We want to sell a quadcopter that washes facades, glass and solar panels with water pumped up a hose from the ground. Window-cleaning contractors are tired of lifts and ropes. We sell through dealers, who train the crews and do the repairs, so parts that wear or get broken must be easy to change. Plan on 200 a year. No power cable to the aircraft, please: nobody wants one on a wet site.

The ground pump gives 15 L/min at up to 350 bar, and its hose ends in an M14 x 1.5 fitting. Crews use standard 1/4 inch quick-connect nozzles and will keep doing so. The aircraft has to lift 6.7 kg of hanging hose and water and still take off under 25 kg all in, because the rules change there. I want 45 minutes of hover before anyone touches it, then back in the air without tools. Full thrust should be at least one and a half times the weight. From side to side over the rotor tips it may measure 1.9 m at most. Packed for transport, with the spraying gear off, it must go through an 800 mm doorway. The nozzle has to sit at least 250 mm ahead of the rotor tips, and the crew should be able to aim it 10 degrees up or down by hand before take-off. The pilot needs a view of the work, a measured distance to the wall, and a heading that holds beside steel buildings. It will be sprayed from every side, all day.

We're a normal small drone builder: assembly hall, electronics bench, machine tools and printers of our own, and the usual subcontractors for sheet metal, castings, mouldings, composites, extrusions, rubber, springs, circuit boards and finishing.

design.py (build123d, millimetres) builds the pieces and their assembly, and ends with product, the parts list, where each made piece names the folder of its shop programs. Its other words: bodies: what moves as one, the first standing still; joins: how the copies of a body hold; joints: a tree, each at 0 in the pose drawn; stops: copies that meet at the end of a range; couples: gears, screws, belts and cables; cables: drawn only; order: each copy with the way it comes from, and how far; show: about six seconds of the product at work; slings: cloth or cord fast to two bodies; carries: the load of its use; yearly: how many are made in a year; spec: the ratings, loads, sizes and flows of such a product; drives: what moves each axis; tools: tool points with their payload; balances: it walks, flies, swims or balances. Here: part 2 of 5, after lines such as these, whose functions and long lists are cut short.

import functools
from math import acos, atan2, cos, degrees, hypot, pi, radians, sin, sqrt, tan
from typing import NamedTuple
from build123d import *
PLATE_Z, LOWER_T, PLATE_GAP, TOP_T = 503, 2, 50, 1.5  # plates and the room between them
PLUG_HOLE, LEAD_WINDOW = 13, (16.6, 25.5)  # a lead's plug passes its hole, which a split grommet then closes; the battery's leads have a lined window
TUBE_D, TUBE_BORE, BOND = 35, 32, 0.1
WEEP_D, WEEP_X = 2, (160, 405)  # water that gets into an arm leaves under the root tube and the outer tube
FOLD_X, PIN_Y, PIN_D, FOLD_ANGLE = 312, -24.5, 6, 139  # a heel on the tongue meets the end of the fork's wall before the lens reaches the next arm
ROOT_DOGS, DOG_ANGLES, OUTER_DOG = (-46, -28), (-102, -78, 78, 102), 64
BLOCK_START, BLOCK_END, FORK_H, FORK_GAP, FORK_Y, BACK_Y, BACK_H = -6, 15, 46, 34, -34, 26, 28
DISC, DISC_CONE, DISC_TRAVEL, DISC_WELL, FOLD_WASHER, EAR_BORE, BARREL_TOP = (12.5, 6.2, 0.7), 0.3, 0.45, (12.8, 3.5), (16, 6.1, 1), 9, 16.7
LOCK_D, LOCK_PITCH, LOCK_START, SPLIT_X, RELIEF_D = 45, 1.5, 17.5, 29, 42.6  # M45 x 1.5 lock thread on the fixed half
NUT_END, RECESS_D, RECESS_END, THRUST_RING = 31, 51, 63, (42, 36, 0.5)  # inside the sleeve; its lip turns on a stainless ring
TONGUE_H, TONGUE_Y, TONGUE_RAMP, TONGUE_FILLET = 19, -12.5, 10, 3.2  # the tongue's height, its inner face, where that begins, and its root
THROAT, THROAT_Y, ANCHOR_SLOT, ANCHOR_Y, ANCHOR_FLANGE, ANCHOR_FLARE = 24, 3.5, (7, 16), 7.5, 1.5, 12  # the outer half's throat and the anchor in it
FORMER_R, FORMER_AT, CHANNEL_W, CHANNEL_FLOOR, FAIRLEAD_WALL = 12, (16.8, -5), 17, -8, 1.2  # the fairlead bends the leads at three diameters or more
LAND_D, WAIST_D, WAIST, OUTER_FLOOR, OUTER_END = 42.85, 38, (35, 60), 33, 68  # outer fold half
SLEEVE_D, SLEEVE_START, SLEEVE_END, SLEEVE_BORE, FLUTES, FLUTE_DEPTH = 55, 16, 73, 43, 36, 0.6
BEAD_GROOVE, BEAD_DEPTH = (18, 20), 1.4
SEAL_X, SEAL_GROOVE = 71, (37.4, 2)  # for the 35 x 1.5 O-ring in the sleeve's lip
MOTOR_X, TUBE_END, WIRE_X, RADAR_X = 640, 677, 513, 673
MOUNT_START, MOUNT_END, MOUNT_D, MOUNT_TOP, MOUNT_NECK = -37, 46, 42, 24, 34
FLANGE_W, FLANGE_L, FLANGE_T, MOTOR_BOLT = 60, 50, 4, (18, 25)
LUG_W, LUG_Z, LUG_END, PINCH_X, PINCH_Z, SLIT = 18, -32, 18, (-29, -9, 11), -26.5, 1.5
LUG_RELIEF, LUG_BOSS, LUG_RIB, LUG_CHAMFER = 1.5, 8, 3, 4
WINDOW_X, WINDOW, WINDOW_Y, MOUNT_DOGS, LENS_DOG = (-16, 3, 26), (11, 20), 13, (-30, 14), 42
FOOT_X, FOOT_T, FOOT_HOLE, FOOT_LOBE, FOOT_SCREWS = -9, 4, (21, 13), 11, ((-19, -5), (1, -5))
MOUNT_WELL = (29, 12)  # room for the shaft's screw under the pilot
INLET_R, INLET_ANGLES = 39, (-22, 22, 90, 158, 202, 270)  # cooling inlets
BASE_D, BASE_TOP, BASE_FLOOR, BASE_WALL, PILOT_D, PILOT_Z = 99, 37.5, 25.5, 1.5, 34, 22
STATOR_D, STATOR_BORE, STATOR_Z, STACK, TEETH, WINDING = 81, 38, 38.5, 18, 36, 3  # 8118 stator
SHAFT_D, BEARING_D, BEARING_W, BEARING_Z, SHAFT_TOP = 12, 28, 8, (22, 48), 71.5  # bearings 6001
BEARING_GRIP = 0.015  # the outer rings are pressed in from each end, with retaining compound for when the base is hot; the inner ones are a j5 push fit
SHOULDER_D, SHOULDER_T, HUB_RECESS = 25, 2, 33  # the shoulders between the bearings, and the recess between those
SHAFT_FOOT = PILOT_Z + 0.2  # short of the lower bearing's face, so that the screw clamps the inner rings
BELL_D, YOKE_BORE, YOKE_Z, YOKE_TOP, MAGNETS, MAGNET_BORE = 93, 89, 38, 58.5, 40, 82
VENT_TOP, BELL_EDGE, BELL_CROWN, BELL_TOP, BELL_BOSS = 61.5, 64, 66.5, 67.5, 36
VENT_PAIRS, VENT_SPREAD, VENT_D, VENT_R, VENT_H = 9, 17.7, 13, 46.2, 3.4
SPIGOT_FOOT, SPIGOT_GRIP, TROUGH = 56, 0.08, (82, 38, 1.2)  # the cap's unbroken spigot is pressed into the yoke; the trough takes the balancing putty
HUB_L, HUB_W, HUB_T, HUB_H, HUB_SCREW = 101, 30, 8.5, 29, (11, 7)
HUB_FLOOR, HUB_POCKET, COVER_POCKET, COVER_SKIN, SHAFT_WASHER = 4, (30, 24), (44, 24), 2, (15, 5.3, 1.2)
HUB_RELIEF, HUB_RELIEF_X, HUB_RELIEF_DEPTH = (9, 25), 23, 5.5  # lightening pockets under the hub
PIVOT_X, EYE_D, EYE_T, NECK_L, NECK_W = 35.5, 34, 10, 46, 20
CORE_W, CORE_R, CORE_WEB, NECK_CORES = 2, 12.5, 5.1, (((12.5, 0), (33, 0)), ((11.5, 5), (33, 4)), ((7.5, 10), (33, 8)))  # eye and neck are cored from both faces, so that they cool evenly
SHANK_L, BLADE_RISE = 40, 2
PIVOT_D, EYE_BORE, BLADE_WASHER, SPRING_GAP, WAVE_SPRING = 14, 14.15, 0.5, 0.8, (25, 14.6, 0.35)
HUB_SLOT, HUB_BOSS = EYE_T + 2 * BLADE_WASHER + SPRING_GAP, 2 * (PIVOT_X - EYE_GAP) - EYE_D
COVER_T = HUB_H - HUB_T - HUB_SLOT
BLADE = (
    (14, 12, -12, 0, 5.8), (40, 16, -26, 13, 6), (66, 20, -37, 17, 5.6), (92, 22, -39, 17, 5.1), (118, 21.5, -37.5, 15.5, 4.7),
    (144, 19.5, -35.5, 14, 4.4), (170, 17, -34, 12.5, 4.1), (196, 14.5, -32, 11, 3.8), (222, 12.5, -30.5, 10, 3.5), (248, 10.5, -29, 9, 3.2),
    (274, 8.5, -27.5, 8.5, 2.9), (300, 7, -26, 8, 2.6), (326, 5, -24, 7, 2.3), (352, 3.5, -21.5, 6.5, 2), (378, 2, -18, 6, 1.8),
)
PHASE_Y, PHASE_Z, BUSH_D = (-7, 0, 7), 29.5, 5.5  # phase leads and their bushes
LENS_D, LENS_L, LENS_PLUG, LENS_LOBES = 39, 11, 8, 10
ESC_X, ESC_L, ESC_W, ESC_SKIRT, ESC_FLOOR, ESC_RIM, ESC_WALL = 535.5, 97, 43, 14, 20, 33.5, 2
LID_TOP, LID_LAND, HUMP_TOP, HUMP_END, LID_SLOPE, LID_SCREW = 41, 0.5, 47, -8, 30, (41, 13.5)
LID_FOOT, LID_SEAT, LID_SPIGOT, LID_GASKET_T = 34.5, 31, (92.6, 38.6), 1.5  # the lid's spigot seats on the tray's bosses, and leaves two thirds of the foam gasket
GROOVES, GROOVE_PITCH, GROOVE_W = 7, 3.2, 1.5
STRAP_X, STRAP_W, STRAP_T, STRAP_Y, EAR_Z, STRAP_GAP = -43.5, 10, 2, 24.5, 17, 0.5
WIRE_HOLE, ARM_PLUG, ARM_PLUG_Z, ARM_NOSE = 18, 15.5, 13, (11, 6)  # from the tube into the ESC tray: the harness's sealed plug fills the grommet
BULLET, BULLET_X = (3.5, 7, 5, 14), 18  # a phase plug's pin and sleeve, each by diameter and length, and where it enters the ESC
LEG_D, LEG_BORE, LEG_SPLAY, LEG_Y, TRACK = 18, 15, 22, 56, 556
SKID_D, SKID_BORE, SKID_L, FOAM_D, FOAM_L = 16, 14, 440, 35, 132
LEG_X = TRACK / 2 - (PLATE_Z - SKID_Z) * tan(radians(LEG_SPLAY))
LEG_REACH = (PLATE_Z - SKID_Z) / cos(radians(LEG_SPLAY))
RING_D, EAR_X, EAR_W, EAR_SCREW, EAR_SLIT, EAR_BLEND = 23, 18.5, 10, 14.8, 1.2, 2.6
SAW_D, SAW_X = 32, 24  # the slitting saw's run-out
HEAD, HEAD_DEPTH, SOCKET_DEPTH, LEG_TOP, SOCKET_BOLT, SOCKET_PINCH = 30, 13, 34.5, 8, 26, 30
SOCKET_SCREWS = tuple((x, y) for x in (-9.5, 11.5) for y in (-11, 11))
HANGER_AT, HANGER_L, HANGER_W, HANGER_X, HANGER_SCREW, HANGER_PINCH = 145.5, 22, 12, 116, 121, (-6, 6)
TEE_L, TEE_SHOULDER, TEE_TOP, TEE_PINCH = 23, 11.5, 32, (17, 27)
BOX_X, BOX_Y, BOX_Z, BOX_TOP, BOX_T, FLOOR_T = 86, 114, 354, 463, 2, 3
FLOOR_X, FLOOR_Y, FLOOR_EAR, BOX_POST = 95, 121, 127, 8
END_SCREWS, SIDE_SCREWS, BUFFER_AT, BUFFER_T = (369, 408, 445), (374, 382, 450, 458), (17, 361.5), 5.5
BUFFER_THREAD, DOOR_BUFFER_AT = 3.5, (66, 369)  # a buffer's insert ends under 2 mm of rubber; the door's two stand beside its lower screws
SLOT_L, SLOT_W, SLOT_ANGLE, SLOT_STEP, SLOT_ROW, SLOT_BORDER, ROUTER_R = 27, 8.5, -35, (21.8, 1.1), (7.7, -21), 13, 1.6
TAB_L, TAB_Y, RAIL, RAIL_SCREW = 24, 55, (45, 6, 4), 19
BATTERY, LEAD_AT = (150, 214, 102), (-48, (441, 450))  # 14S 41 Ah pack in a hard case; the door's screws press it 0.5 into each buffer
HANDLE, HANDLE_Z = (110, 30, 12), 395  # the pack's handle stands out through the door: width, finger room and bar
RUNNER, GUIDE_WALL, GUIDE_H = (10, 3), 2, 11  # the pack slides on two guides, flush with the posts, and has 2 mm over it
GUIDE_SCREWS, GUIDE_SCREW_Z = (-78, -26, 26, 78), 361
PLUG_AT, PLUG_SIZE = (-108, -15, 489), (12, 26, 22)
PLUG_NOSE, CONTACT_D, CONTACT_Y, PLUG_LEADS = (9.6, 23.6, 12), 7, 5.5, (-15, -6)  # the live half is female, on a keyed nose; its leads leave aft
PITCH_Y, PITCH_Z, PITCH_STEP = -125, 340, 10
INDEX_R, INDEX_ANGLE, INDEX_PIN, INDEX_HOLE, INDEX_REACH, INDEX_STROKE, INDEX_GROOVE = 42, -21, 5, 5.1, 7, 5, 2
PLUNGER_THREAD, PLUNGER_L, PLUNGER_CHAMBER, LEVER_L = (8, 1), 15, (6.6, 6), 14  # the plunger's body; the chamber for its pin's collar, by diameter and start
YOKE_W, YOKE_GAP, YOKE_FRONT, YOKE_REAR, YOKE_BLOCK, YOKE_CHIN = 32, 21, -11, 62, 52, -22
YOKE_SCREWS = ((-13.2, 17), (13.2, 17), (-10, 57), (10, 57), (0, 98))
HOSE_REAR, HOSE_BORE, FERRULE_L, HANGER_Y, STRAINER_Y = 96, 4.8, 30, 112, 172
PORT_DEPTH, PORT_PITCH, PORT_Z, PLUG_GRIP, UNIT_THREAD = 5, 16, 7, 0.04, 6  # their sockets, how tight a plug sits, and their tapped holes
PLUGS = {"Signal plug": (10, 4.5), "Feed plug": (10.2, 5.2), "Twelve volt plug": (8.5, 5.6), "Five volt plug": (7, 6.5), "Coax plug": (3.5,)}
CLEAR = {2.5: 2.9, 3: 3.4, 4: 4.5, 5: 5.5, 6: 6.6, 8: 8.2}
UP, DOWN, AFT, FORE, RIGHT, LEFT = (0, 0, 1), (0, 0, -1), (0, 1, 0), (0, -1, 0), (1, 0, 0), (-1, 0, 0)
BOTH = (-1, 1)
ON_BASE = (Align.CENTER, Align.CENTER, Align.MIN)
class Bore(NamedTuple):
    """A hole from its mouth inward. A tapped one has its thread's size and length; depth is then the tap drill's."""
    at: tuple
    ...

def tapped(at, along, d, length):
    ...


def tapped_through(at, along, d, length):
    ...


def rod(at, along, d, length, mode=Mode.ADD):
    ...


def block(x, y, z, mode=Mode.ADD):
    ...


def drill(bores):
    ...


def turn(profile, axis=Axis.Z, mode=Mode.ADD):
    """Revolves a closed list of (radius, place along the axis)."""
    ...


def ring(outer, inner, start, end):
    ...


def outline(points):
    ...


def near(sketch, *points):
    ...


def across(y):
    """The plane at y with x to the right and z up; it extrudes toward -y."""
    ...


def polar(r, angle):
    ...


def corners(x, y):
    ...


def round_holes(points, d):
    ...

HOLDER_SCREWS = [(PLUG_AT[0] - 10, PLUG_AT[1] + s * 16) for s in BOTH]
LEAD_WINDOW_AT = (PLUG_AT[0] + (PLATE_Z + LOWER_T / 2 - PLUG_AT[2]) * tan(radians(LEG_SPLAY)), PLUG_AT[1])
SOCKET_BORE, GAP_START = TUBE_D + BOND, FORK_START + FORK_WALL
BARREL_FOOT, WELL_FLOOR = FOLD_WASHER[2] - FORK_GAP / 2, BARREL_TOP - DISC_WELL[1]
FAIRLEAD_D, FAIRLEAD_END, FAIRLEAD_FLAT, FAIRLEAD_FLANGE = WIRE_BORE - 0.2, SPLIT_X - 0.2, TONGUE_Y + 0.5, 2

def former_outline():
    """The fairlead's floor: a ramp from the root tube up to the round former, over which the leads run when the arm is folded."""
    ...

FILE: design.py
def make_fairlead():
    """Lines the fixed half, shuts it off from the fork's gap, and keeps the leads off its metal. The tongue clocks its flat while the glue sets"""
    r, wall, length = FAIRLEAD_D / 2, FAIRLEAD_WALL, FAIRLEAD_END - GAP_START
    with BuildPart() as fairlead:
        turn([(0, GAP_START), (r - 0.5, GAP_START), (r, GAP_START + 0.5), (r, FAIRLEAD_END), (0, FAIRLEAD_END)], Axis.X)
        with BuildSketch():
            start, corner = GAP_START + FAIRLEAD_FLANGE, FAIRLEAD_END - TONGUE_FILLET
            outline([(start, -r), (start, FAIRLEAD_FLAT), (corner, FAIRLEAD_FLAT), (FAIRLEAD_END, FAIRLEAD_FLAT + TONGUE_FILLET), (FAIRLEAD_END, -r)])
        extrude(amount=r, both=True, mode=Mode.SUBTRACT)
        with BuildSketch():
            with Locations((GAP_START, FAIRLEAD_FLAT)):
                Rectangle(length, 2 * r, align=Align.MIN)
            add(former_outline(), mode=Mode.SUBTRACT)
        extrude(amount=CHANNEL_W / 2, both=True, mode=Mode.SUBTRACT)
        with BuildSketch(across(CHANNEL_FLOOR)):  # a flared mouth toward the coil
            flare = [(GAP_START, CHANNEL_W / 2 + FAIRLEAD_FLANGE / 2), (GAP_START + FAIRLEAD_FLANGE, CHANNEL_W / 2)]
            outline(flare + [(x, -z) for x, z in flare[::-1]])
        extrude(amount=-2 * r, mode=Mode.SUBTRACT)
        with BuildSketch(Plane.YZ.offset(GAP_START + FAIRLEAD_FLANGE)):
            Circle(r - wall)
            Rectangle(2 * r, CHANNEL_W + 2 * wall, mode=Mode.SUBTRACT)
            with Locations((FAIRLEAD_FLAT + wall, 0)):
                Rectangle(r, 2 * r, align=(Align.MAX, Align.CENTER), mode=Mode.SUBTRACT)
        extrude(amount=length, mode=Mode.SUBTRACT)
        with BuildSketch() as core:
            add(former_outline())
            offset(amount=-1.5 * wall)
            with Locations((GAP_START + 2 * FAIRLEAD_FLANGE, FAIRLEAD_FLAT + 1.5 * wall)):
                Rectangle(length, 2 * r, align=Align.MIN, mode=Mode.INTERSECT)
        extrude(core.sketch, CHANNEL_W / 2 + wall, both=True, mode=Mode.SUBTRACT)
    return fairlead.part


def make_harness_anchor():
    """Potted on the leads with soft silicone, it fixes them to the swinging half and seals the outer tube. Its flange takes the cord's pull"""
    width, height = ANCHOR_SLOT
    with BuildPart() as anchor:
        turn([(0, SPLIT_X), (THROAT / 2 - 0.6, SPLIT_X), (THROAT / 2 - 0.1, SPLIT_X + 0.5), (THROAT / 2 - 0.1, OUTER_FLOOR), (0, OUTER_FLOOR)], Axis((0, THROAT_Y, 0), RIGHT))
        rod((OUTER_FLOOR, 0, 0), RIGHT, TUBE_BORE - 0.6, ANCHOR_FLANGE)
        for way, taper in ((RIGHT, 0), (LEFT, -ANCHOR_FLARE)):
            with BuildSketch(Plane((OUTER_FLOOR - ANCHOR_FLANGE, ANCHOR_Y, 0), x_dir=UP, z_dir=way)):
                SlotOverall(height, width)
            extrude(amount=OUTER_FLOOR - SPLIT_X, taper=taper, mode=Mode.SUBTRACT)
    return anchor.part


DISC_PAIR = 2 * DISC[2] + DISC_CONE
FOLD_BUSH = (EAR_BORE - 0.04, PIN_D, FORK_H / 2 - WELL_FLOOR - 2 * DISC_PAIR + DISC_TRAVEL)


def make_fold_bush():
    """Slides in the fork's upper ear; the pin's head pushes it down on the disc springs."""
    return plain_ring(*FOLD_BUSH)


def make_disc_spring():
    """Bought, and drawn at its free height, standing on its inner edge."""
    outer, inner, t = DISC
    with BuildPart() as spring:
        turn([(inner / 2, 0), (outer / 2, DISC_CONE), (outer / 2, DISC_CONE + t), (inner / 2, t)])
    return spring.part


def sleeve_section():
    step = 360 / FLUTES
    return [polar(SLEEVE_D / 2 - dip, k * step + a * step) for k in range(FLUTES) for a, dip in ((-0.25, 0), (0.25, 0), (0.4, FLUTE_DEPTH), (0.6, FLUTE_DEPTH))]


def sleeve_profile():
    """A hard-anodised, greased union nut: it screws onto the fixed half, and its lip draws the swinging half against it. An O-ring in the lip seals it on the tube, and brakes it."""
    r, lip, face, (groove, width) = SLEEVE_D / 2, TUBE_D / 2 + 0.3, OUTER_END + THRUST_RING[2], SEAL_GROOVE
    bead = r - FLUTE_DEPTH - 0.05
    return [(LOCK_D / 2 + 0.5, SLEEVE_START), (bead - 0.6, SLEEVE_START), (bead, SLEEVE_START + 0.6), (bead, BEAD_GROOVE[0]), (r - BEAD_DEPTH, BEAD_GROOVE[0]), (r - BEAD_DEPTH, BEAD_GROOVE[1]),
            (r, BEAD_GROOVE[1]), (r, SLEEVE_END - 5), (r - 4, SLEEVE_END), (lip, SLEEVE_END), (lip, SEAL_X + width / 2), (groove / 2, SEAL_X + width / 2), (groove / 2, SEAL_X - width / 2),
            (lip, SEAL_X - width / 2), (lip, face), (SLEEVE_BORE / 2, face), (SLEEVE_BORE / 2, RECESS_END + 2), (RECESS_D / 2, RECESS_END), (RECESS_D / 2, NUT_END), (LOCK_D / 2, NUT_END),
            (LOCK_D / 2, SLEEVE_START + 0.4)]


def make_lock_sleeve():
    with BuildPart() as sleeve:
        turn(sleeve_profile(), Axis.X)
        with BuildSketch(Plane.YZ.offset(SLEEVE_START)):
            outline(sleeve_section())
        extrude(amount=SLEEVE_END - SLEEVE_START, mode=Mode.INTERSECT)
    return sleeve.part


def carbon_tube(d, bore, length, axis=Axis.Z, bores=()):
    with BuildPart() as tube:
        r, edge = d / 2, 0.3
        turn([(bore / 2, 0), (r - edge, 0), (r, edge), (r, length - edge), (r - edge, length), (bore / 2, length)], axis)
        drill(bores)
    return tube.part


TUBE_START = FOLD_X + OUTER_FLOOR


def make_arm_tube():
    r = TUBE_D / 2
    bores = [Bore((OUTER_DOG - OUTER_FLOOR, 0, r), DOWN, 3.1, TUBE_D), Bore((WIRE_X - TUBE_START, 0, r), DOWN, WIRE_HOLE, 8), Bore((RADAR_X - TUBE_START, 0, -r), UP, BUSH_D, 4)]
    bores += [Bore((MOTOR_X + x - TUBE_START, r, 0), FORE, 3.2, TUBE_D) for x in MOUNT_DOGS] + [Bore((WEEP_X[1] - TUBE_START, 0, -r), UP, WEEP_D, 3)]
    return carbon_tube(TUBE_D, TUBE_BORE, TUBE_END - TUBE_START, Axis.X, bores)


# ---------------------------------------------------------------- Pods
def mount_section():
    """The extruded section of the motor mount, across the tube."""
    with BuildSketch() as section:
        Circle(MOUNT_D / 2)
        outline([(-MOUNT_NECK / 2, 0), (MOUNT_NECK / 2, 0), (MOUNT_NECK / 2, MOUNT_TOP), (-MOUNT_NECK / 2, MOUNT_TOP)])
        with Locations((0, MOUNT_TOP - FLANGE_T / 2)):
            Rectangle(FLANGE_W, FLANGE_T)
        with Locations((0, LUG_Z / 2)):
            Rectangle(LUG_W, -LUG_Z)
        fillet(near(section, *((s * MOUNT_NECK / 2, z) for s in BOTH for z in (12, MOUNT_TOP - FLANGE_T)), *((s * LUG_W / 2, -19) for s in BOTH)), 2)
        fillet(near(section, *((s * LUG_W / 2, LUG_Z) for s in BOTH)), 1)
        Circle(TUBE_D / 2 + 0.02, mode=Mode.SUBTRACT)
    return section.sketch


MOUNT_STEP, MOUNT_CHIN = MOUNT_TOP - FLANGE_T, -MOUNT_D / 2
MOUNT_TOP_HOLES = [Bore((x, y, MOUNT_TOP), DOWN, CLEAR[4], FLANGE_T) for x, y in corners(*MOTOR_BOLT)]
MOUNT_HOLES = [tapped_through((x, s * MOUNT_D / 2, 0), (0, -s, 0), 3, 4) for x in (*MOUNT_DOGS, LENS_DOG) for s in BOTH]
MOUNT_HOLES += [b for x in PINCH_X for b in (Bore((x, -LUG_W / 2, PINCH_Z), AFT, CLEAR[4], LUG_W / 2), tapped_through((x, SLIT / 2, PINCH_Z), AFT, 4, (LUG_W - SLIT) / 2))]
MOUNT_HOLES += [tapped((x, y, LUG_Z), UP, 3, 7) for x, y in FOOT_SCREWS] + [Bore((RADAR_X - MOTOR_X, 0, MOUNT_CHIN), UP, BUSH_D, 4)]


def lug_ribs():
    """The bosses of the three pinch bolts hang from the ring, with a rib between them."""
    with BuildSketch() as ribs:
        outline([(MOUNT_START, MOUNT_CHIN), (LUG_END, MOUNT_CHIN), (LUG_END, 0), (MOUNT_START, 0)])
        with Locations((PINCH_X[1], PINCH_Z)):
            Rectangle(PINCH_X[2] - PINCH_X[0], LUG_RIB)
        with Locations(*((x, MOUNT_CHIN) for x in PINCH_X)):
            SlotCenterToCenter(2 * (MOUNT_CHIN - PINCH_Z), LUG_BOSS, rotation=90)
        fillet(ribs.vertices().filter_by(lambda v: MOUNT_START < v.X < LUG_END and abs(v.Y - PINCH_Z) > 0.01), 1.6)
    return ribs.sketch


def make_motor_mount():
    with BuildPart() as mount:
        extrude(Plane.YZ.offset(MOUNT_START) * mount_section(), MOUNT_END - MOUNT_START, dir=RIGHT)
        for ends in ((MOUNT_START, -FLANGE_L / 2), (FLANGE_L / 2, MOUNT_END)):
            block(ends, (-FLANGE_W, FLANGE_W), (MOUNT_STEP, MOUNT_TOP), Mode.SUBTRACT)
        block((LUG_END, MOUNT_END), (-LUG_W, LUG_W), (LUG_Z, MOUNT_CHIN), Mode.SUBTRACT)
        with BuildSketch(across(LUG_RELIEF - LUG_W / 2)):
            outline([(MOUNT_START, MOUNT_CHIN), (LUG_END, MOUNT_CHIN), (LUG_END, LUG_Z), (MOUNT_START, LUG_Z)])
            add(lug_ribs(), mode=Mode.SUBTRACT)
        extrude(amount=LUG_RELIEF, mode=Mode.SUBTRACT)
        with BuildSketch(Plane.XZ):
            for x, s in ((MOUNT_START, 1), (LUG_END, -1)):
                outline([(x, LUG_Z), (x + s * LUG_CHAMFER, LUG_Z), (x, LUG_Z + LUG_CHAMFER)])
        extrude(amount=LUG_W, both=True, mode=Mode.SUBTRACT)
        rod((0, 0, PILOT_Z), UP, PILOT_D + 0.05, MOUNT_TOP, Mode.SUBTRACT)
        rod((0, 0, PILOT_Z), DOWN, *MOUNT_WELL, Mode.SUBTRACT)
        for s in BOTH:
            with BuildSketch(across(s * WINDOW_Y)):
                with Locations(*((x, 0) for x in WINDOW_X)):
                    SlotOverall(WINDOW[1], WINDOW[0], rotation=90)
            extrude(amount=-s * 10, mode=Mode.SUBTRACT)
        block((MOUNT_START, MOUNT_END), (-SLIT / 2, SLIT / 2), (LUG_Z, -TUBE_D / 2 + 1), Mode.SUBTRACT)
        drill(MOUNT_TOP_HOLES + MOUNT_HOLES)
    return mount.part


FOOT_LOBES = [(i * FOOT_HOLE[0], j * FOOT_HOLE[1]) for i in (-1, 0, 1) for j in BOTH]
FOOT_HOLES = [tapped_through((x, y, FOOT_T), DOWN, 3, FOOT_T) for x, y in FOOT_LOBES] + [Bore((x - FOOT_X, y, FOOT_T), DOWN, CLEAR[3], FOOT_T) for x, y in FOOT_SCREWS]


def make_pod_foot():
    """The scalloped accessory plate under each motor mount."""
    x, y = FOOT_HOLE
    with BuildPart() as foot:
        with BuildSketch() as plan:
            Rectangle(2 * x + 4, 2 * y + 4)
            with Locations(*FOOT_LOBES):
                Circle(FOOT_LOBE / 2)
            fillet(plan.vertices().filter_by(lambda v: abs(abs(v.Y) - y - 2) < 0.01 or abs(abs(v.X) - x - 2) < 0.01), 5)
        extrude(amount=FOOT_T)
        drill(FOOT_HOLES)
    return foot.part


BEARING_LIP = BEARING_Z[1] + BEARING_W
BASE_BOSS_TOP, STATOR_SEAT, BASE_HUB = 33, STATOR_BORE + 5, STATOR_BORE + 6


def base_profile():
    """The motor base as turned, before its annular pocket is milled."""
    r, hub, top, bore = BASE_D / 2, STATOR_BORE / 2, STATOR_Z + STACK, (BEARING_D - BEARING_GRIP) / 2
    low, high, shoulder, recess = BEARING_Z[0] + BEARING_W, BEARING_Z[1], SHOULDER_D / 2, HUB_RECESS / 2
    return [(bore + 0.4, PILOT_Z), (PILOT_D / 2 - 0.4, PILOT_Z), (PILOT_D / 2, PILOT_Z + 0.4), (PILOT_D / 2, MOUNT_TOP), (r - 1, MOUNT_TOP), (r, MOUNT_TOP + 1),
            (r, BASE_TOP - 0.6), (r - 0.6, BASE_TOP), (STATOR_SEAT / 2, BASE_TOP), (STATOR_SEAT / 2, STATOR_Z), (hub - 0.02, STATOR_Z), (hub - 0.02, top - 0.8), (hub - 0.82, top),
            (bore + 0.4, top), (bore, top - 0.4), (bore, high), (shoulder, high), (shoulder, high - SHOULDER_T), (recess, high - SHOULDER_T),
            (recess, low + SHOULDER_T), (shoulder, low + SHOULDER_T), (shoulder, low), (bore, low), (bore, PILOT_Z + 0.4)]


BASE_HOLES = [tapped_through((x, y, BASE_BOSS_TOP), DOWN, 4, BASE_BOSS_TOP - MOUNT_TOP) for x, y in corners(*MOTOR_BOLT)]
BASE_LEADS = [Bore((-BASE_D / 2, y, PHASE_Z), RIGHT, BUSH_D, 4) for y in PHASE_Y]


def make_motor_base():
    with BuildPart() as base:
        turn(base_profile())
        drill(BASE_HOLES)
        with BuildSketch(Plane.XY.offset(BASE_FLOOR)) as pocket:
            Circle(BASE_D / 2 - BASE_WALL)
            Circle(BASE_HUB / 2, mode=Mode.SUBTRACT)
            for x, y in corners(*MOTOR_BOLT):
                add(SlotCenterPoint((x / 2, y / 2), (x, y), 8.5, mode=Mode.PRIVATE), mode=Mode.SUBTRACT)
            fillet(pocket.vertices().filter_by(lambda v: abs(Vector(v).length - BASE_HUB / 2) < 0.01 and abs(v.Y) > 1), 3.2)
        extrude(amount=BASE_BOSS_TOP - BASE_FLOOR, mode=Mode.SUBTRACT)
        turn(ring(BASE_D - 2 * BASE_WALL, STATOR_SEAT, BASE_BOSS_TOP, BASE_TOP), mode=Mode.SUBTRACT)
        with BuildSketch(Plane.XY.offset(MOUNT_TOP)):
            with Locations(*(Location(polar(INLET_R, a), a + 90) for a in INLET_ANGLES)):
                SlotOverall(20, 11)
        extrude(amount=BASE_FLOOR - MOUNT_TOP, mode=Mode.SUBTRACT)
        drill(BASE_LEADS)
    return base.part


def make_stator():
    """Bought wound: 36 teeth with their coils on a laminated ring."""
    with BuildPart() as stator:
        turn(ring(STATOR_BORE + 16, STATOR_BORE, 0, STACK))
        r = STATOR_D / 2
        with BuildSketch():
            with PolarLocations(0, TEETH):
                outline([(26, -1), (r - 1.5, -1), (r - 1.5, -2.9), (r - 0.1, -2.8), (r - 0.1, 2.8), (r - 1.5, 2.9), (r - 1.5, 1), (26, 1)])
        extrude(amount=STACK)
        with BuildSketch(Plane.XY.offset(-WINDING)):
            with PolarLocations(0, TEETH):
                outline([(27.5, -2), (r - 1.5, -2.9), (r - 1.5, 2.9), (27.5, 2)])
        extrude(amount=STACK + 2 * WINDING)
    return stator.part


def make_magnet_ring():
    """Bought as a set on a thin comb: 40 arc magnets."""
    with BuildPart() as magnets:
        with BuildSketch():
            Circle(YOKE_BORE / 2 - 0.02)
            Circle(MAGNET_BORE / 2, mode=Mode.SUBTRACT)
            with PolarLocations(MAGNET_BORE / 2 + 1, MAGNETS):
                Rectangle(4, 1.2, mode=Mode.SUBTRACT)
        extrude(amount=SPIGOT_FOOT - STATOR_Z)
    return magnets.part


def yoke_profile():
    r, bore = BELL_D / 2, YOKE_BORE / 2
    return [(bore, YOKE_Z), (r - 0.3, YOKE_Z), (r, YOKE_Z + 0.3), (r, YOKE_TOP), (bore + 0.4, YOKE_TOP), (bore, YOKE_TOP - 0.4)]


def make_rotor_yoke():
    with BuildPart() as yoke:
        turn(yoke_profile())
    return yoke.part


CAP_SKIRT = 83


def cap_profile():
    r, foot, boss = BELL_D / 2, (YOKE_BORE + SPIGOT_GRIP) / 2, BELL_BOSS / 2
    return [(CAP_SKIRT / 2, SPIGOT_FOOT), (foot - 0.4, SPIGOT_FOOT), (foot, SPIGOT_FOOT + 0.4), (foot, YOKE_TOP), (r, YOKE_TOP), (r, BELL_EDGE - 0.5), (r - 0.6, BELL_EDGE),
            (boss, BELL_CROWN), (boss, BELL_TOP), (SHAFT_D / 2, BELL_TOP), (SHAFT_D / 2, VENT_TOP + 0.4), (SHAFT_D / 2 + 0.4, VENT_TOP), (CAP_SKIRT / 2, VENT_TOP)]


CAP_HOLES = [tapped_through((x, y, BELL_TOP), DOWN, 4, BELL_TOP - VENT_TOP) for x, y in corners(*HUB_SCREW)]
VENT_ANGLES = [k * 360 / VENT_PAIRS + s * VENT_SPREAD / 2 for k in range(VENT_PAIRS) for s in BOTH]


def make_bell_cap():
    """The top of the bell; its vents pump the cooling air out. The press fit carries 12 N m and tightens as it warms, and retaining compound backs it."""
    with BuildPart() as cap:
        turn(cap_profile())
        with BuildSketch(Plane.XY.offset(VENT_TOP)):
            with Locations(*(Location(polar(VENT_R + VENT_D / 2, angle), angle) for angle in VENT_ANGLES)):
                SlotCenterToCenter(VENT_D, VENT_D)
        extrude(amount=-VENT_H, mode=Mode.SUBTRACT)
        turn(ring(*TROUGH[:2], VENT_TOP, VENT_TOP + TROUGH[2]), mode=Mode.SUBTRACT)
        drill(CAP_HOLES)
    return cap.part


def shaft_profile():
    r, press = SHAFT_D / 2, SHAFT_D / 2 + 0.015
    return [(0, SHAFT_FOOT), (r - 0.5, SHAFT_FOOT), (r, SHAFT_FOOT + 0.5), (r, BEARING_LIP), (8, BEARING_LIP), (8, VENT_TOP), (press, VENT_TOP), (press, BELL_TOP - 0.5),
            (r - 0.02, BELL_TOP), (r - 0.02, SHAFT_TOP - 0.6), (r - 0.5, SHAFT_TOP - 0.1), (0, SHAFT_TOP - 0.1)]


SHAFT_HOLES = [tapped((0, 0, SHAFT_FOOT), UP, 5, 11), tapped((0, 0, SHAFT_TOP - 0.1), DOWN, 5, 11)]


def make_motor_shaft():
    with BuildPart() as shaft:
        turn(shaft_profile())
        drill(SHAFT_HOLES)
    return shaft.part


BEARING_GAP = BEARING_Z[1] - BEARING_Z[0] - BEARING_W
SHAFT_SPACER, PIVOT_BUSH = (15, 12.2, BEARING_GAP), (PIVOT_D, CLEAR[8], HUB_SLOT)


def plain_ring(outer, inner, height):
    with BuildPart() as part:
        turn(ring(outer, inner, 0, height))
    return part.part


def make_shaft_spacer():
    return plain_ring(*SHAFT_SPACER)


def make_pivot_bush():
    return plain_ring(*PIVOT_BUSH)


HUB_HOLES = [tapped_through((s * PIVOT_X, 0, HUB_T), DOWN, 8, HUB_T) for s in BOTH] + [Bore((x, y, HUB_FLOOR), DOWN, CLEAR[4], HUB_FLOOR) for x, y in corners(*HUB_SCREW)]
HUB_HOLES += [Bore((0, 0, HUB_FLOOR), DOWN, SHAFT_D, HUB_FLOOR, reamed=True)]


def make_blade_hub():
    """Four screws carry the torque from the bell; the shaft only centres it, and the shaft's screw keeps the bell on."""
    with BuildPart() as hub:
        with BuildSketch():
            SlotOverall(HUB_L, HUB_W)
        extrude(amount=HUB_T)
        block((-HUB_BOSS / 2, HUB_BOSS / 2), (-HUB_W / 2, HUB_W / 2), (HUB_T, HUB_T + HUB_SLOT))
        with BuildSketch(Plane.XY.offset(HUB_FLOOR)):
            RectangleRounded(*HUB_POCKET, 3.5)
        extrude(amount=HUB_T + HUB_SLOT, mode=Mode.SUBTRACT)
        with BuildSketch():
            with Locations(*((s * HUB_RELIEF_X, 0) for s in BOTH)):
                RectangleRounded(*HUB_RELIEF, 3.5)
        extrude(amount=HUB_RELIEF_DEPTH, mode=Mode.SUBTRACT)
        drill(HUB_HOLES)
    return hub.part


COVER_HOLES = [Bore((s * PIVOT_X, 0, 0), UP, CLEAR[8], COVER_T) for s in BOTH] + [Bore((0, 0, COVER_T - COVER_SKIN), UP, 11, COVER_SKIN)]


def make_hub_cover():
    with BuildPart() as cover:
        with BuildSketch():
            SlotOverall(HUB_L, HUB_W)
        extrude(amount=COVER_T)
        with BuildSketch():  # lightening pocket
            RectangleRounded(*COVER_POCKET, 5.5)
        extrude(amount=COVER_T - COVER_SKIN, mode=Mode.SUBTRACT)
        drill(COVER_HOLES)
    return cover.part

def chord_ends(row):
    x, lead, trail, angle, _ = row
    return [Vector(x, y, y * tan(radians(angle)) + BLADE_RISE * (x >= SHANK_L)) for y in (lead, trail)]


def airfoil(row):
    """A section with a round nose and a 0.7 mm trailing edge. The shank has no camber, so that the pull relieves the thrust's bending there."""
    nose, tail = chord_ends(row)
    chord, thick = tail - nose, row[4]
    normal = chord.cross(Vector(-1, 0, 0)).normalized()
    normal, camber = normal * (1 if normal.Z > 0 else -1), 0.03 * chord.length * (row[0] > SHANK_L)
    stations = ((0.02, 0.39), (0.1, 0.78), (0.3, 1), (0.55, 0.83), (0.8, 0.45), (1, 0))
    side = lambda s: [nose + chord * u + normal * (4 * camber * u * (1 - u) + s * (0.35 * u + t * (thick / 2 - 0.1))) for u, t in stations]
    points = side(1)[::-1] + [nose] + side(-1)
    return Wire([Edge.make_spline(points, parameters=[s * sqrt(u) for s, us in ((-1, stations[::-1]), (0, ((0, 0),)), (1, stations)) for u, _ in us]), Edge.make_line(points[-1], points[0])])


@functools.cache
def make_blade_ccw():
    """A propeller's two blades are paired to 0.1 g. The gate is at the eye's inner end, so that the knit line lies where the bush doesn't bear."""
    with BuildPart() as blade:
        with BuildSketch():
            end = NECK_L - NECK_W / 2
            flank = degrees(acos((EYE_D - NECK_W) / 2 / end))
            side = [polar(EYE_D / 2, flank), (end + polar(NECK_W / 2, flank)[0], polar(NECK_W / 2, flank)[1])]
            Circle(EYE_D / 2)
            with Locations((end, 0)):
                Circle(NECK_W / 2)
            outline(side + [(x, -y) for x, y in side[::-1]])
        extrude(amount=EYE_T / 2, both=True, taper=1.5)
        with BuildSketch(Plane.XZ):  # the eye runs out into the shank as a wedge, without a step
            upper, lower = ([(-EYE_D, s * EYE_T / 2), (HUB_W / 2, s * EYE_T / 2), (NECK_L, BLADE_RISE + s / 2)] for s in (1, -1))
            outline(upper + lower[::-1])
        extrude(amount=EYE_D, both=True, mode=Mode.INTERSECT)
        add(Solid.make_loft([airfoil(row) for row in BLADE]))
        with BuildSketch(Plane.XY.offset(CORE_WEB / 2)):
            Circle(CORE_R + CORE_W / 2)
            Circle(CORE_R - CORE_W / 2, mode=Mode.SUBTRACT)
            for ends in sorted({tuple((x, s * y) for x, y in core) for core in NECK_CORES for s in BOTH}):
                SlotArc(Edge.make_line(*ends), CORE_W)
        cores = extrude(amount=EYE_T / 2, taper=-2, mode=Mode.SUBTRACT)
        mirror(cores, Plane.XY, mode=Mode.SUBTRACT)
        rod((0, 0, -EYE_T), UP, EYE_BORE, 2 * EYE_T, Mode.SUBTRACT)
    return blade.part


def make_blade_cw():
    with BuildPart() as blade:
        add(make_blade_ccw())
        mirror(about=Plane.XZ, mode=Mode.REPLACE)
    return blade.part


LENS_HOLES = [Bore((0, s * TUBE_D / 2, LENS_DOG - MOUNT_END), (0, -s, 0), 3.1, 3.5) for s in BOTH]
LED_SEAT = -2


def lens_blank():
    """A crown of lobes round a shallow dome, on a plug that enters the motor mount; z points outward."""
    r, plug = LENS_D / 2, TUBE_D / 2 - 0.1
    with BuildPart() as lens:
        turn([(0, LENS_L), (6, LENS_L - 0.3), (11, LENS_L - 1.5), (r - 3.5, LENS_L - 4), (r - 2.2, LENS_L - 7), (r - 1.8, 0), (plug, 0), (plug - 0.2, -LENS_PLUG), (0, -LENS_PLUG)])
        for k in range(LENS_LOBES):
            centre = (*polar(r - 4, k * 360 / LENS_LOBES), 0)
            turn([(0, 0), (4, 0), (3.8, LENS_L - 5), (3.1, LENS_L - 3), (1.6, LENS_L - 1.8), (0, LENS_L - 1.5)], Axis(centre, UP))
        turn([(0, -LENS_PLUG), (plug - 2.2, -LENS_PLUG), (plug - 2.4, LED_SEAT), (plug - 3, LED_SEAT + 0.01), (r - 4.6 - 0.7, LENS_L - 6.5), (10, LENS_L - 3.6), (0, LENS_L - 2.4)], mode=Mode.SUBTRACT)
    return lens.part


def make_tip_lens():
    with BuildPart() as lens:
        add(lens_blank())
        drill(LENS_HOLES)
    return lens.part


LIGHT_PORT = Plane((-5, 0, -1.6 - PORT_DEPTH - 0.5), x_dir=AFT, z_dir=DOWN)


def make_tip_light():
    """Bought board of six LEDs, with a keyed socket on its back."""
    with BuildPart() as light:
        turn(ring(29.8, 0, -1.6, 0))
        with PolarLocations(8, 6):
            Box(4, 4, 1.6, align=ON_BASE)
        with BuildSketch(LIGHT_PORT):
            Rectangle(*(size + 2 for size in PLUGS["Signal plug"]))
        extrude(amount=-PORT_DEPTH - 0.5)
        extrude(LIGHT_PORT * port_section("Signal plug"), -PORT_DEPTH, mode=Mode.SUBTRACT)
    return light.part


ESC_WIRES = WIRE_X - ESC_X
TRAY_TONGUE = MOTOR_X - FLANGE_L / 2 - 2 - ESC_X
MODULE_Z = 24
TRAY_LEADS = [Bore((ESC_L / 2 + 0.2, y, PHASE_Z), LEFT, BUSH_D, ESC_WALL + 0.5) for y in PHASE_Y]


def tray_blank():
    floor, wall = ESC_FLOOR + ESC_WALL, ESC_WALL
    with BuildPart() as tray:
        for height in (ESC_RIM - ESC_FLOOR, ESC_SKIRT - ESC_FLOOR):
            with BuildSketch(Plane.XY.offset(ESC_FLOOR)):
                RectangleRounded(ESC_L + 0.4, ESC_W + 0.4, 3.2)
            extrude(amount=height, taper=1)
        for z, height in ((floor, ESC_RIM - floor), (ESC_FLOOR, ESC_SKIRT - ESC_FLOOR)):
            with BuildSketch(Plane.XY.offset(z)):
                RectangleRounded(ESC_L - 2 * wall, ESC_W - 2 * wall, 1.5)
            extrude(amount=height, taper=-1, mode=Mode.SUBTRACT)
        rod((-ESC_L, 0, 0), RIGHT, TUBE_D, 2 * ESC_L, Mode.SUBTRACT)
        block((ESC_L / 2 - 1, TRAY_TONGUE), (-MOUNT_NECK / 2, MOUNT_NECK / 2), (ESC_FLOOR, floor))
        block((TRAY_TONGUE - 3, TRAY_TONGUE - 1.5), (-15, 15), (floor, MOUNT_TOP))
        for s in BOTH:
            block((STRAP_X - 4, STRAP_X + 4), sorted((s * (ESC_W / 2 - 1), s * (STRAP_Y + 3))), (EAR_Z, ESC_FLOOR))
            block((-34, 34), (s * 15.5 - 0.6, s * 15.5 + 0.6), (floor, MODULE_Z))
        with Locations(*((x, y, floor) for x, y in corners(*LID_SCREW))):
            Cone(3.6, 3.4, LID_SEAT - floor, align=ON_BASE)
        for x, y in corners(*LID_SCREW):
            turn([(0, ESC_FLOOR), (1.7, ESC_FLOOR), (1.8, LID_SEAT), (0, LID_SEAT)], Axis((x, y, 0), UP), Mode.SUBTRACT)
        drill([Bore((ESC_WIRES, 0, floor), DOWN, WIRE_HOLE, wall)])
        drill([Bore((STRAP_X, s * STRAP_Y, ESC_FLOOR), DOWN, 2.4, ESC_FLOOR - EAR_Z) for s in BOTH])
    return tray.part


def make_esc_tray():
    """Moulded tray astride the tube, with its tongue tucked between mount and motor. It is wired to its motor and closed on the bench, and comes off with it."""
    with BuildPart() as tray:
        add(tray_blank())
        drill(TRAY_LEADS)
    return tray.part


def make_lid_gasket():
    with BuildPart() as gasket:
        with BuildSketch():
            RectangleRounded(ESC_L - 0.2, ESC_W - 0.2, 3)
            RectangleRounded(*(size + 0.2 for size in LID_SPIGOT), 2, mode=Mode.SUBTRACT)
        extrude(amount=LID_GASKET_T)
    return gasket.part


LID_HOLES = [tapped((x, y, LID_SEAT), UP, 3, 6) for x, y in corners(*LID_SCREW)]
LID_POCKET, CAP_POCKET, CAP_X, LID_SIZE, LID_CHANNEL = 37, 43, -22, (ESC_L - 0.6, ESC_W - 0.6), 20.4
GROOVE_Y = [(k - (GROOVES - 1) / 2) * GROOVE_PITCH for k in range(GROOVES)]
LID_GROOVES = ((-ESC_L / 2 - 1, -ESC_L / 2 + 9.5, LID_TOP - 1), (HUMP_END + 16, ESC_L / 2 + 1, LID_TOP - 2.5))


def make_esc_lid():
    """Finned heat sink lid, with a hump over the capacitors."""
    lean = tan(radians(LID_SLOPE))
    with BuildPart() as lid:
        with BuildSketch(Plane.XY.offset(LID_FOOT)):
            Rectangle(*(size + 2 * LID_LAND * lean for size in LID_SIZE))
        extrude(amount=HUMP_TOP - LID_FOOT, taper=LID_SLOPE)
        with BuildSketch(Plane.XY.offset(LID_FOOT)):
            RectangleRounded(*LID_SIZE, 3)
        extrude(amount=HUMP_TOP - LID_FOOT, mode=Mode.INTERSECT)
        with BuildSketch(Plane.XY.offset(LID_SEAT)):  # two side rails, with the leads' way between them
            RectangleRounded(*LID_SPIGOT, 3)
            Rectangle(ESC_L, LID_CHANNEL, mode=Mode.SUBTRACT)
        extrude(amount=LID_FOOT - LID_SEAT)
        with BuildSketch(Plane.XZ):
            outline([(HUMP_END, LID_TOP), (ESC_L, LID_TOP), (ESC_L, HUMP_TOP), (HUMP_END - (HUMP_TOP - LID_TOP) * lean, HUMP_TOP)])
        extrude(amount=ESC_W, both=True, mode=Mode.SUBTRACT)
        for start, end, z in LID_GROOVES:
            with BuildSketch(Plane.XY.offset(z)):
                with Locations(*(((start + end) / 2, y) for y in GROOVE_Y)):
                    SlotCenterToCenter(end - start, GROOVE_W)
            extrude(amount=10, mode=Mode.SUBTRACT)
        for x, size, z in ((0, (72, 33), LID_POCKET), (CAP_X - 1, (24, 24), CAP_POCKET)):
            with BuildSketch(Plane((x, 0, LID_SEAT))):
                RectangleRounded(*size, 3.2)
            extrude(amount=z - LID_SEAT, mode=Mode.SUBTRACT)
        drill(LID_HOLES)
    return lid.part


def arm_nose(grow=0.0):
    """Its flat keys the arm's plug."""
    with BuildSketch() as section:
        Circle((ARM_NOSE[0] + grow) / 2)
        with Locations((ARM_NOSE[0] / 2, 0)):
            Rectangle(2 - grow, ARM_NOSE[0], mode=Mode.SUBTRACT)
    return section.sketch


def make_esc():
    """Bought 80 A driver: board, transistors under a thermal pad with three phase sockets, and two capacitors over the socket for the arm's plug."""
    board = MODULE_Z + 1.6
    with BuildPart() as esc:
        block((-36, 36), (-17, 17), (MODULE_Z, board))
        block((-8, BULLET_X), (-13, 13), (board, LID_POCKET))
        block((ESC_WIRES - 8, ESC_WIRES + 8), (-8, 8), (board, MODULE_Z + ARM_NOSE[1] + 2))
        for s in BOTH:
            rod((CAP_X - 10, s * 5.2, MODULE_Z + ARM_NOSE[1] + 6), RIGHT, 10, 18)
        extrude(Pos(ESC_WIRES, 0, MODULE_Z) * arm_nose(), ARM_NOSE[1] + 0.5, dir=UP, mode=Mode.SUBTRACT)
        drill([Bore((BULLET_X, y, PHASE_Z), LEFT, BULLET[0], BULLET[1] + 0.5) for y in PHASE_Y])
    return esc.part


def make_arm_plug():
    """Bought overmoulded plug on an arm's harness, with two power and six signal contacts. It passes the fold's throat; z = 0 meets the ESC."""
    with BuildPart() as plug:
        turn(ring(ARM_PLUG, 0, ARM_PLUG_Z - MODULE_Z, 0))
        extrude(arm_nose(PLUG_GRIP), ARM_NOSE[1], dir=UP)
    return plug.part


def make_phase_plug():
    """Bought sleeved bullet plug, which passes the hole of its bush."""
    pin, depth, sleeve, length = BULLET
    with BuildPart() as plug:
        turn([(0, -depth), ((pin + PLUG_GRIP) / 2, -depth), ((pin + PLUG_GRIP) / 2, 0), (sleeve / 2, 0), (sleeve / 2, length), (0, length)])
    return plug.part


def make_esc_strap():
    r, top = TUBE_D / 2, EAR_Z - STRAP_GAP
    with BuildPart() as strap:
        with BuildSketch(Plane.YZ):
            Circle(r + STRAP_T)
            Rectangle(3 * r, 2 * r, align=(Align.CENTER, Align.MIN), mode=Mode.SUBTRACT)
            for s in BOTH:
                outline([(s * y, z) for y, z in ((r, -2), (r + STRAP_T - 0.3, -3), (STRAP_Y + 3, 7), (STRAP_Y + 3, top), (ESC_W / 2 + 0.4, top), (ESC_W / 2 + 0.4, ESC_SKIRT - 1), (r + 3, 8))])
            Circle(r, mode=Mode.SUBTRACT)
        extrude(amount=STRAP_W / 2, both=True)
        drill([Bore((0, s * STRAP_Y, top), DOWN, 1.8, 7.5) for s in BOTH])
    return strap.part


# ---------------------------------------------------------------- Landing gear
LEG_FIT = LEG_D + 0.04
PLUMB = tuple(Vector(DOWN).rotate(Axis.Y, LEG_SPLAY))  # straight down, in the leg's frame


def in_leg_frame(x, y, z):
    return tuple(Vector(x - LEG_X, y, z - PLATE_Z).rotate(Axis.Y, LEG_SPLAY))


def pinch_ring(lug=0):
    """The section that all leg fittings share: a ring with a pinch ear outboard, and maybe a lug inboard."""
    with BuildSketch() as section:
        Circle(RING_D / 2)
        outline([(0, -EAR_W / 2), (EAR_X, -EAR_W / 2), (EAR_X, EAR_W / 2), (0, EAR_W / 2)])
        fillet(near(section, *((10, s * EAR_W / 2) for s in BOTH)), EAR_BLEND)
        if lug:
            outline([(0, -HANGER_W / 2), (-lug, -HANGER_W / 2), (-lug, HANGER_W / 2), (0, HANGER_W / 2)])
            fillet(near(section, *((-10, s * HANGER_W / 2) for s in BOTH)), EAR_BLEND)
    return section.sketch


def pinch_holes(z):
    return [Bore((EAR_SCREW, EAR_W / 2, z), FORE, CLEAR[3], EAR_W / 2), tapped_through((EAR_SCREW, -EAR_SLIT / 2, z), FORE, 3, (EAR_W - EAR_SLIT) / 2)]


def cross_bolt(z):
    return [Bore((0, RING_D / 2, z), FORE, 3.1, RING_D)]


def saw_slit(start, end):
    """The cut of a slitting saw whose centre runs from start to end along the leg."""
    with BuildSketch(Plane.XZ) as slit:
        with Locations((SAW_X, (start + end) / 2)):
            SlotCenterToCenter(abs(end - start), SAW_D, rotation=90)
    extrude(slit.sketch, EAR_SLIT / 2, both=True, mode=Mode.SUBTRACT)


SOCKET_SLIT = (-SOCKET_DEPTH - 20, -SOCKET_BOLT)
SOCKET_HOLES = pinch_holes(-SOCKET_PINCH) + cross_bolt(-SOCKET_BOLT)
SOCKET_TOP_HOLES = [tapped(in_leg_frame(LEG_X + x, y, PLATE_Z), PLUMB, 3, 7) for x, y in SOCKET_SCREWS]


def make_leg_socket():
    with BuildPart() as socket:
        with BuildSketch(Plane.XY.offset(-HEAD_DEPTH)):
            with Locations((1.75, 0)):
                RectangleRounded(HEAD + 3.5, HEAD, 3)
        extrude(amount=2 * HEAD_DEPTH)
        split(bisect_by=Plane((0, 0, 0), z_dir=PLUMB), keep=Keep.TOP)
        extrude(Pos(0, 0, -SOCKET_DEPTH) * pinch_ring(), SOCKET_DEPTH - HEAD_DEPTH, dir=UP)
        turn([(0, -LEG_TOP), (LEG_FIT / 2, -LEG_TOP), (LEG_FIT / 2, 0.4 - SOCKET_DEPTH), (LEG_FIT / 2 + 0.4, -SOCKET_DEPTH), (0, -SOCKET_DEPTH)], mode=Mode.SUBTRACT)
        saw_slit(*SOCKET_SLIT)
        drill(SOCKET_HOLES + SOCKET_TOP_HOLES)
    return socket.part


def from_hanger(x, z):
    at = in_leg_frame(x, 0, z)
    return at[0], 0, at[2] + HANGER_AT


HANGER_SLIT = (-HANGER_L - 10, HANGER_L + 10)
HANGER_HOLES = [b for z in HANGER_PINCH for b in pinch_holes(z)] + cross_bolt(0) + [tapped(from_hanger(HANGER_SCREW, BOX_Z), tuple(-Vector(PLUMB)), 4, 8)]


def make_box_hanger():
    """Clamps a leg and stands on an ear of the box's floor."""
    with BuildPart() as hanger:
        extrude(pinch_ring(26), HANGER_L / 2, both=True)
        split(bisect_by=Plane(from_hanger(HANGER_X, BOX_Z), z_dir=PLUMB), keep=Keep.BOTTOM)
        split(bisect_by=Plane(from_hanger(HANGER_X, BOX_Z), z_dir=Vector(RIGHT).rotate(Axis.Y, LEG_SPLAY)), keep=Keep.TOP)
        rod((0, 0, -HANGER_L), UP, LEG_FIT, 2 * HANGER_L, Mode.SUBTRACT)
        saw_slit(*HANGER_SLIT)
        drill(HANGER_HOLES)
    return hanger.part


TEE_SLIT = (TEE_TOP + 20, TEE_PINCH[1] - 2)
TEE_HOLES = [b for z in TEE_PINCH for b in pinch_holes(z)]
TEE_FLOOR = SKID_D / 2 + 2


def make_skid_tee():
    """The skid runs along y through the origin; z points up the leg."""
    with BuildPart() as tee:
        with BuildSketch(Plane.XZ):
            Circle(RING_D / 2)
            Rectangle(RING_D, TEE_SHOULDER, align=(Align.CENTER, Align.MIN))
        extrude(amount=TEE_L / 2, both=True)
        extrude(Pos(0, 0, TEE_SHOULDER) * pinch_ring(), TEE_TOP - TEE_SHOULDER, dir=UP)
        turn([(0, TEE_FLOOR), (LEG_FIT / 2, TEE_FLOOR), (LEG_FIT / 2, TEE_TOP - 0.4), (LEG_FIT / 2 + 0.4, TEE_TOP), (0, TEE_TOP)], mode=Mode.SUBTRACT)
        rod((0, -TEE_L, 0), AFT, SKID_D + BOND, 2 * TEE_L, Mode.SUBTRACT)
        saw_slit(*TEE_SLIT)
        drill(TEE_HOLES)
    return tee.part


def make_leg_tube():
    """z = 0 is its lower end."""
    length = LEG_REACH - TEE_FLOOR - LEG_TOP
    return carbon_tube(LEG_D, LEG_BORE, length, bores=[Bore((0, -LEG_D, LEG_REACH - TEE_FLOOR - t), AFT, 3.1, 2 * LEG_D) for t in (SOCKET_BOLT, HANGER_AT)])


def make_skid_tube():
    return carbon_tube(SKID_D, SKID_BORE, SKID_L, Axis.Y)


def make_skid_foam():
    with BuildPart() as foam:
        turn(ring(FOAM_D, SKID_D, 0, FOAM_L), Axis.Y)
    return foam.part


# ---------------------------------------------------------------- Battery box
BOX_H = BOX_TOP - BOX_Z
POST_X, POST_Y = BOX_X - BOX_T - BOX_POST / 2, BOX_Y - BOX_T - BOX_POST / 2
YOKE_BOLTS = [(x, PITCH_Y + y) for x, y in YOKE_SCREWS]
HOSE_BOLTS, ANCHOR_BOLTS = [(s * 8, y) for s in BOTH for y in (HANGER_Y - 34, HANGER_Y - 6)], [(0, s * 13) for s in BOTH]
RAIL_Y = -BOX_Y - RAIL[1] / 2
RAIL_BOLTS = [(s * RAIL_SCREW, RAIL_Y) for s in BOTH]
LID_RELIEFS = [p for s in BOTH for p in corners(BOX_X - BOX_T + 1, TAB_Y + s * (TAB_L / 2 + 1))]


def slot_field(width, height, centre):
    """Slanting slots on a skew lattice, cut off at the border of a field; scraps too small for the cutter are left out."""
    slots = []
    for row in range(-6, 7):
        for k in range(-8, 9):
            x, y = (k * SLOT_STEP[i] + row * SLOT_ROW[i] for i in (0, 1))
            if abs(x) > width / 2 + 5 or abs(y) > height / 2 + 2:
                continue
            with BuildSketch() as core:
                with Locations((centre[0] + x, centre[1] + y)):
                    SlotOverall(SLOT_L - 2 * ROUTER_R, SLOT_W - 2 * ROUTER_R, rotation=SLOT_ANGLE)
                with Locations(centre):
                    Rectangle(width - 2 * ROUTER_R, height - 2 * ROUTER_R, mode=Mode.INTERSECT)
            slots += [Face(face.outer_wire().offset_2d(ROUTER_R)) for face in core.faces() if face.area > 8]
    return slots


def make_box_floor():
    with BuildPart() as floor:
        with BuildSketch() as plan:
            RectangleRounded(2 * FLOOR_X, 2 * FLOOR_Y, 4)
            with Locations((0, -LEG_Y), (0, LEG_Y)):
                RectangleRounded(2 * FLOOR_EAR, 15, 5)
            fillet(near(plan, *(p for d in BOTH for p in corners(FLOOR_X, LEG_Y + d * 7.5))), 24)
            with Locations(*corners(43, 49)):  # lightening windows
                RectangleRounded(42, 66, 8, mode=Mode.SUBTRACT)
            round_holes(corners(HANGER_SCREW, LEG_Y), CLEAR[4])
            round_holes(corners(POST_X, POST_Y) + YOKE_BOLTS + HOSE_BOLTS + ANCHOR_BOLTS + RAIL_BOLTS, CLEAR[3])
        extrude(amount=FLOOR_T)
    return floor.part


def end_plate(screws, buffer_at, openings=()):
    """Lies flat: x across the aircraft, y up from the floor. Openings are (x, z, width, height), and slots keep clear of them."""
    buffers = [(s * buffer_at[0], buffer_at[1] - BOX_Z) for s in BOTH]
    with BuildSketch() as windows:
        for x, z, *size in openings:
            with Locations((x, z - BOX_Z)):
                RectangleRounded(*size, 4)
    clear = lambda slot: not openings or (slot.distance_to(windows.sketch) > 4 and min(slot.distance_to((*p, 0)) for p in buffers) > 6)
    with BuildPart() as plate:
        with BuildSketch():
            Rectangle(2 * BOX_X, BOX_H, align=(Align.CENTER, Align.MIN))
            slots = slot_field(2 * (BOX_X - SLOT_BORDER), BOX_H - 2 * SLOT_BORDER + 2, (0, BOX_H / 2))
            add([*filter(clear, slots), *(windows.faces() if openings else ())], mode=Mode.SUBTRACT)
            round_holes([(s * POST_X, z - BOX_Z) for s in BOTH for z in screws] + buffers, CLEAR[3])
        extrude(amount=BOX_T)
    return plate.part


def make_box_front():
    return end_plate(END_SCREWS, BUFFER_AT)


def make_box_door():
    """Goes on straight over the pack's handle, and has a notch for its leads."""
    x, (low, _) = LEAD_AT
    return end_plate(END_SCREWS[::2], DOOR_BUFFER_AT, [(0, HANDLE_Z, HANDLE[0] + 5, HANDLE[2] + 6), (x, BOX_TOP, 14, 2 * (BOX_TOP - low + 7))])


def make_box_side():
    """Lies flat: x along the aircraft, y up from the floor. The lid's tabs go through its two slots."""
    with BuildPart() as plate:
        with BuildSketch():
            Rectangle(2 * (BOX_Y - BOX_T), BOX_H + 3, align=(Align.CENTER, Align.MIN))
            add(slot_field(2 * (BOX_Y - SLOT_BORDER - 3), BOX_H - 2 * SLOT_BORDER + 2, (0, BOX_H / 2)), mode=Mode.SUBTRACT)
            with Locations(*((s * TAB_Y, BOX_H - BOX_T / 2) for s in BOTH)):
                SlotOverall(TAB_L + BOX_T + 0.4, BOX_T + 0.1, mode=Mode.SUBTRACT)
            round_holes([(s * POST_Y, z - BOX_Z) for s in BOTH for z in SIDE_SCREWS] + [(y, GUIDE_SCREW_Z - BOX_Z) for y in GUIDE_SCREWS], CLEAR[3])
        extrude(amount=BOX_T)
    return plate.part


def make_box_lid():
    with BuildPart() as plate:
        with BuildSketch():
            Rectangle(2 * (BOX_X - BOX_T), 2 * (BOX_Y - BOX_T))
            with Locations((0, -TAB_Y), (0, TAB_Y)):
                Rectangle(2 * BOX_X, TAB_L)
            round_holes(LID_RELIEFS, 3.4)
            add(slot_field(2 * (BOX_X - SLOT_BORDER), 2 * (BOX_Y - SLOT_BORDER - 3), (0, 0)), mode=Mode.SUBTRACT)
        extrude(amount=BOX_T)
    return plate.part


BOX_POST_HOLES = [tapped_through((0, -BOX_POST / 2, z - BOX_Z), AFT, 3, BOX_POST) for z in END_SCREWS]
BOX_POST_HOLES += [tapped_through((-BOX_POST / 2, 0, z - BOX_Z), RIGHT, 3, BOX_POST) for z in SIDE_SCREWS] + [tapped((0, 0, 0), UP, 3, 8)]


def make_box_post():
    with BuildPart() as post:
        Box(BOX_POST, BOX_POST, BOX_H - BOX_T, align=ON_BASE)
        drill(BOX_POST_HOLES)
    return post.part


RAIL_HOLES = [tapped_through((s * RAIL_SCREW, 0, 0), UP, 3, RAIL[2]) for s in BOTH]


def make_box_rail():
    """The front plate's lower edge sits behind it."""
    with BuildPart() as rail:
        Box(RAIL[0], RAIL[1], RAIL[2], align=ON_BASE)
        drill(RAIL_HOLES)
    return rail.part


def make_battery_guide():
    """Runner and side wall between two posts, screwed to the box's side. The wall's face lies at x = 0, and the runner has a ramp at each end."""
    (width, t), end = RUNNER, POST_Y - BOX_POST / 2 - 0.2
    with BuildPart() as guide:
        with BuildSketch(Plane.YZ):
            outline([(-end, 0), (end, 0), (end, 0.8), (end - 8, t), (8 - end, t), (-end, 0.8)])
        extrude(amount=-width)
        block((0, GUIDE_WALL), (-end, end), (0, GUIDE_H))
        for y in GUIDE_SCREWS:
            block((0, BOX_POST), (y - 4, y + 4), (0, GUIDE_H))
        drill([Bore((BOX_POST, y, GUIDE_SCREW_Z - BOX_Z), LEFT, 2.4, BOX_POST) for y in GUIDE_SCREWS])
    return guide.part


def make_battery():
    """Bought pack with round edges, which lead it in between the posts, and a handle on its rear face."""
    (width, room, bar), rear = HANDLE, BATTERY[1] / 2
    with BuildPart() as battery:
        Box(*BATTERY, align=ON_BASE)
        fillet(battery.edges(), 4)
        with BuildSketch(Plane((0, rear, HANDLE_Z - BOX_Z - RUNNER[1]))):
            RectangleRounded(width, 2 * (room + bar), bar + 4)
            RectangleRounded(width - 2 * bar, 2 * room, 4, mode=Mode.SUBTRACT)
        extrude(amount=bar / 2, both=True)
    return battery.part


def plug_section(width, length, key):
    with BuildSketch() as section:
        Rectangle(width, length)
        chamfer(section.vertices().group_by(Axis.Y)[0], key)
    return section.sketch


def make_battery_socket():
    """The aircraft's half, with two pins deep in a keyed shroud. z runs up the slope of the legs, from the mating face."""
    (w, l, h), (nose_w, nose_l, depth) = PLUG_SIZE, PLUG_NOSE
    with BuildPart() as socket:
        extrude(plug_section(w, l, 3), h, dir=UP)
        extrude(plug_section(nose_w, nose_l, 2.4), depth, dir=UP, mode=Mode.SUBTRACT)
        for s in BOTH:
            rod((0, s * CONTACT_Y, depth), DOWN, CONTACT_D + PLUG_GRIP, depth - 2)
    return socket.part


def make_battery_plug():
    """The pack's half, with its live contacts sunk in the nose."""
    (w, l, h), (nose_w, nose_l, depth) = PLUG_SIZE, PLUG_NOSE
    with BuildPart() as plug:
        extrude(plug_section(w, l, 3), h - 2, dir=DOWN)
        extrude(plug_section(nose_w - 0.2, nose_l - 0.2, 2.4), depth - 0.5, dir=UP)
        for s in BOTH:
            rod((0, s * CONTACT_Y, 0), UP, CONTACT_D, depth, Mode.SUBTRACT)
    return plug.part


PLUG_FRAME = Pos(PLUG_AT) * Rot(0, LEG_SPLAY, 0) * Pos(0, 0, -PLUG_SIZE[2])


def make_socket_holder():
    """Hangs under the lower plate, lines its window, and holds the battery socket by its upper end."""
    w, l, h = PLUG_SIZE
    x, y, _ = PLUG_AT
    with BuildPart() as holder:
        add(PLUG_FRAME * Solid.make_box(w + 4, l + 4, 28, Plane((-w / 2 - 2, -l / 2 - 2, h - 8))))
        split(bisect_by=Plane.XY.offset(PLATE_Z), keep=Keep.BOTTOM)
        with BuildSketch(Plane((*LEAD_WINDOW_AT, PLATE_Z))):
            RectangleRounded(*(size - 0.4 for size in LEAD_WINDOW), 2.8)
        extrude(amount=LOWER_T + 1)
        for at in HOLDER_SCREWS:
            block((at[0] - 3.5, x + 2), (at[1] - 3.5, at[1] + 3.5), (PLATE_Z - 8, PLATE_Z))
        add(PLUG_FRAME * Solid.make_box(w + 0.1, l + 0.1, h, Plane((-w / 2 - 0.05, -l / 2 - 0.05, 0))), mode=Mode.SUBTRACT)
        add(PLUG_FRAME * Solid.make_box(w - 2, l - 6, 30, Plane((-w / 2 + 1, -l / 2 + 3, h))), mode=Mode.SUBTRACT)
        drill([Bore((*at, PLATE_Z), DOWN, 2.4, 8) for at in HOLDER_SCREWS])
    return holder.part


# ---------------------------------------------------------------- Lance
YOKE_TOP_Z = BOX_Z - FLOOR_T - PITCH_Z
INDEX_AT = polar(INDEX_R, INDEX_ANGLE)
LANCE_YOKE_HOLES = [Bore((-YOKE_W / 2, 0, 0), RIGHT, 5.1, YOKE_W)] + [tapped((x, y, YOKE_TOP_Z), DOWN, 3, 6) for x, y in YOKE_SCREWS]
PLUNGER_HOLE = Bore((-YOKE_W / 2, *INDEX_AT), RIGHT, PLUNGER_THREAD[0], (YOKE_W - YOKE_GAP) / 2)
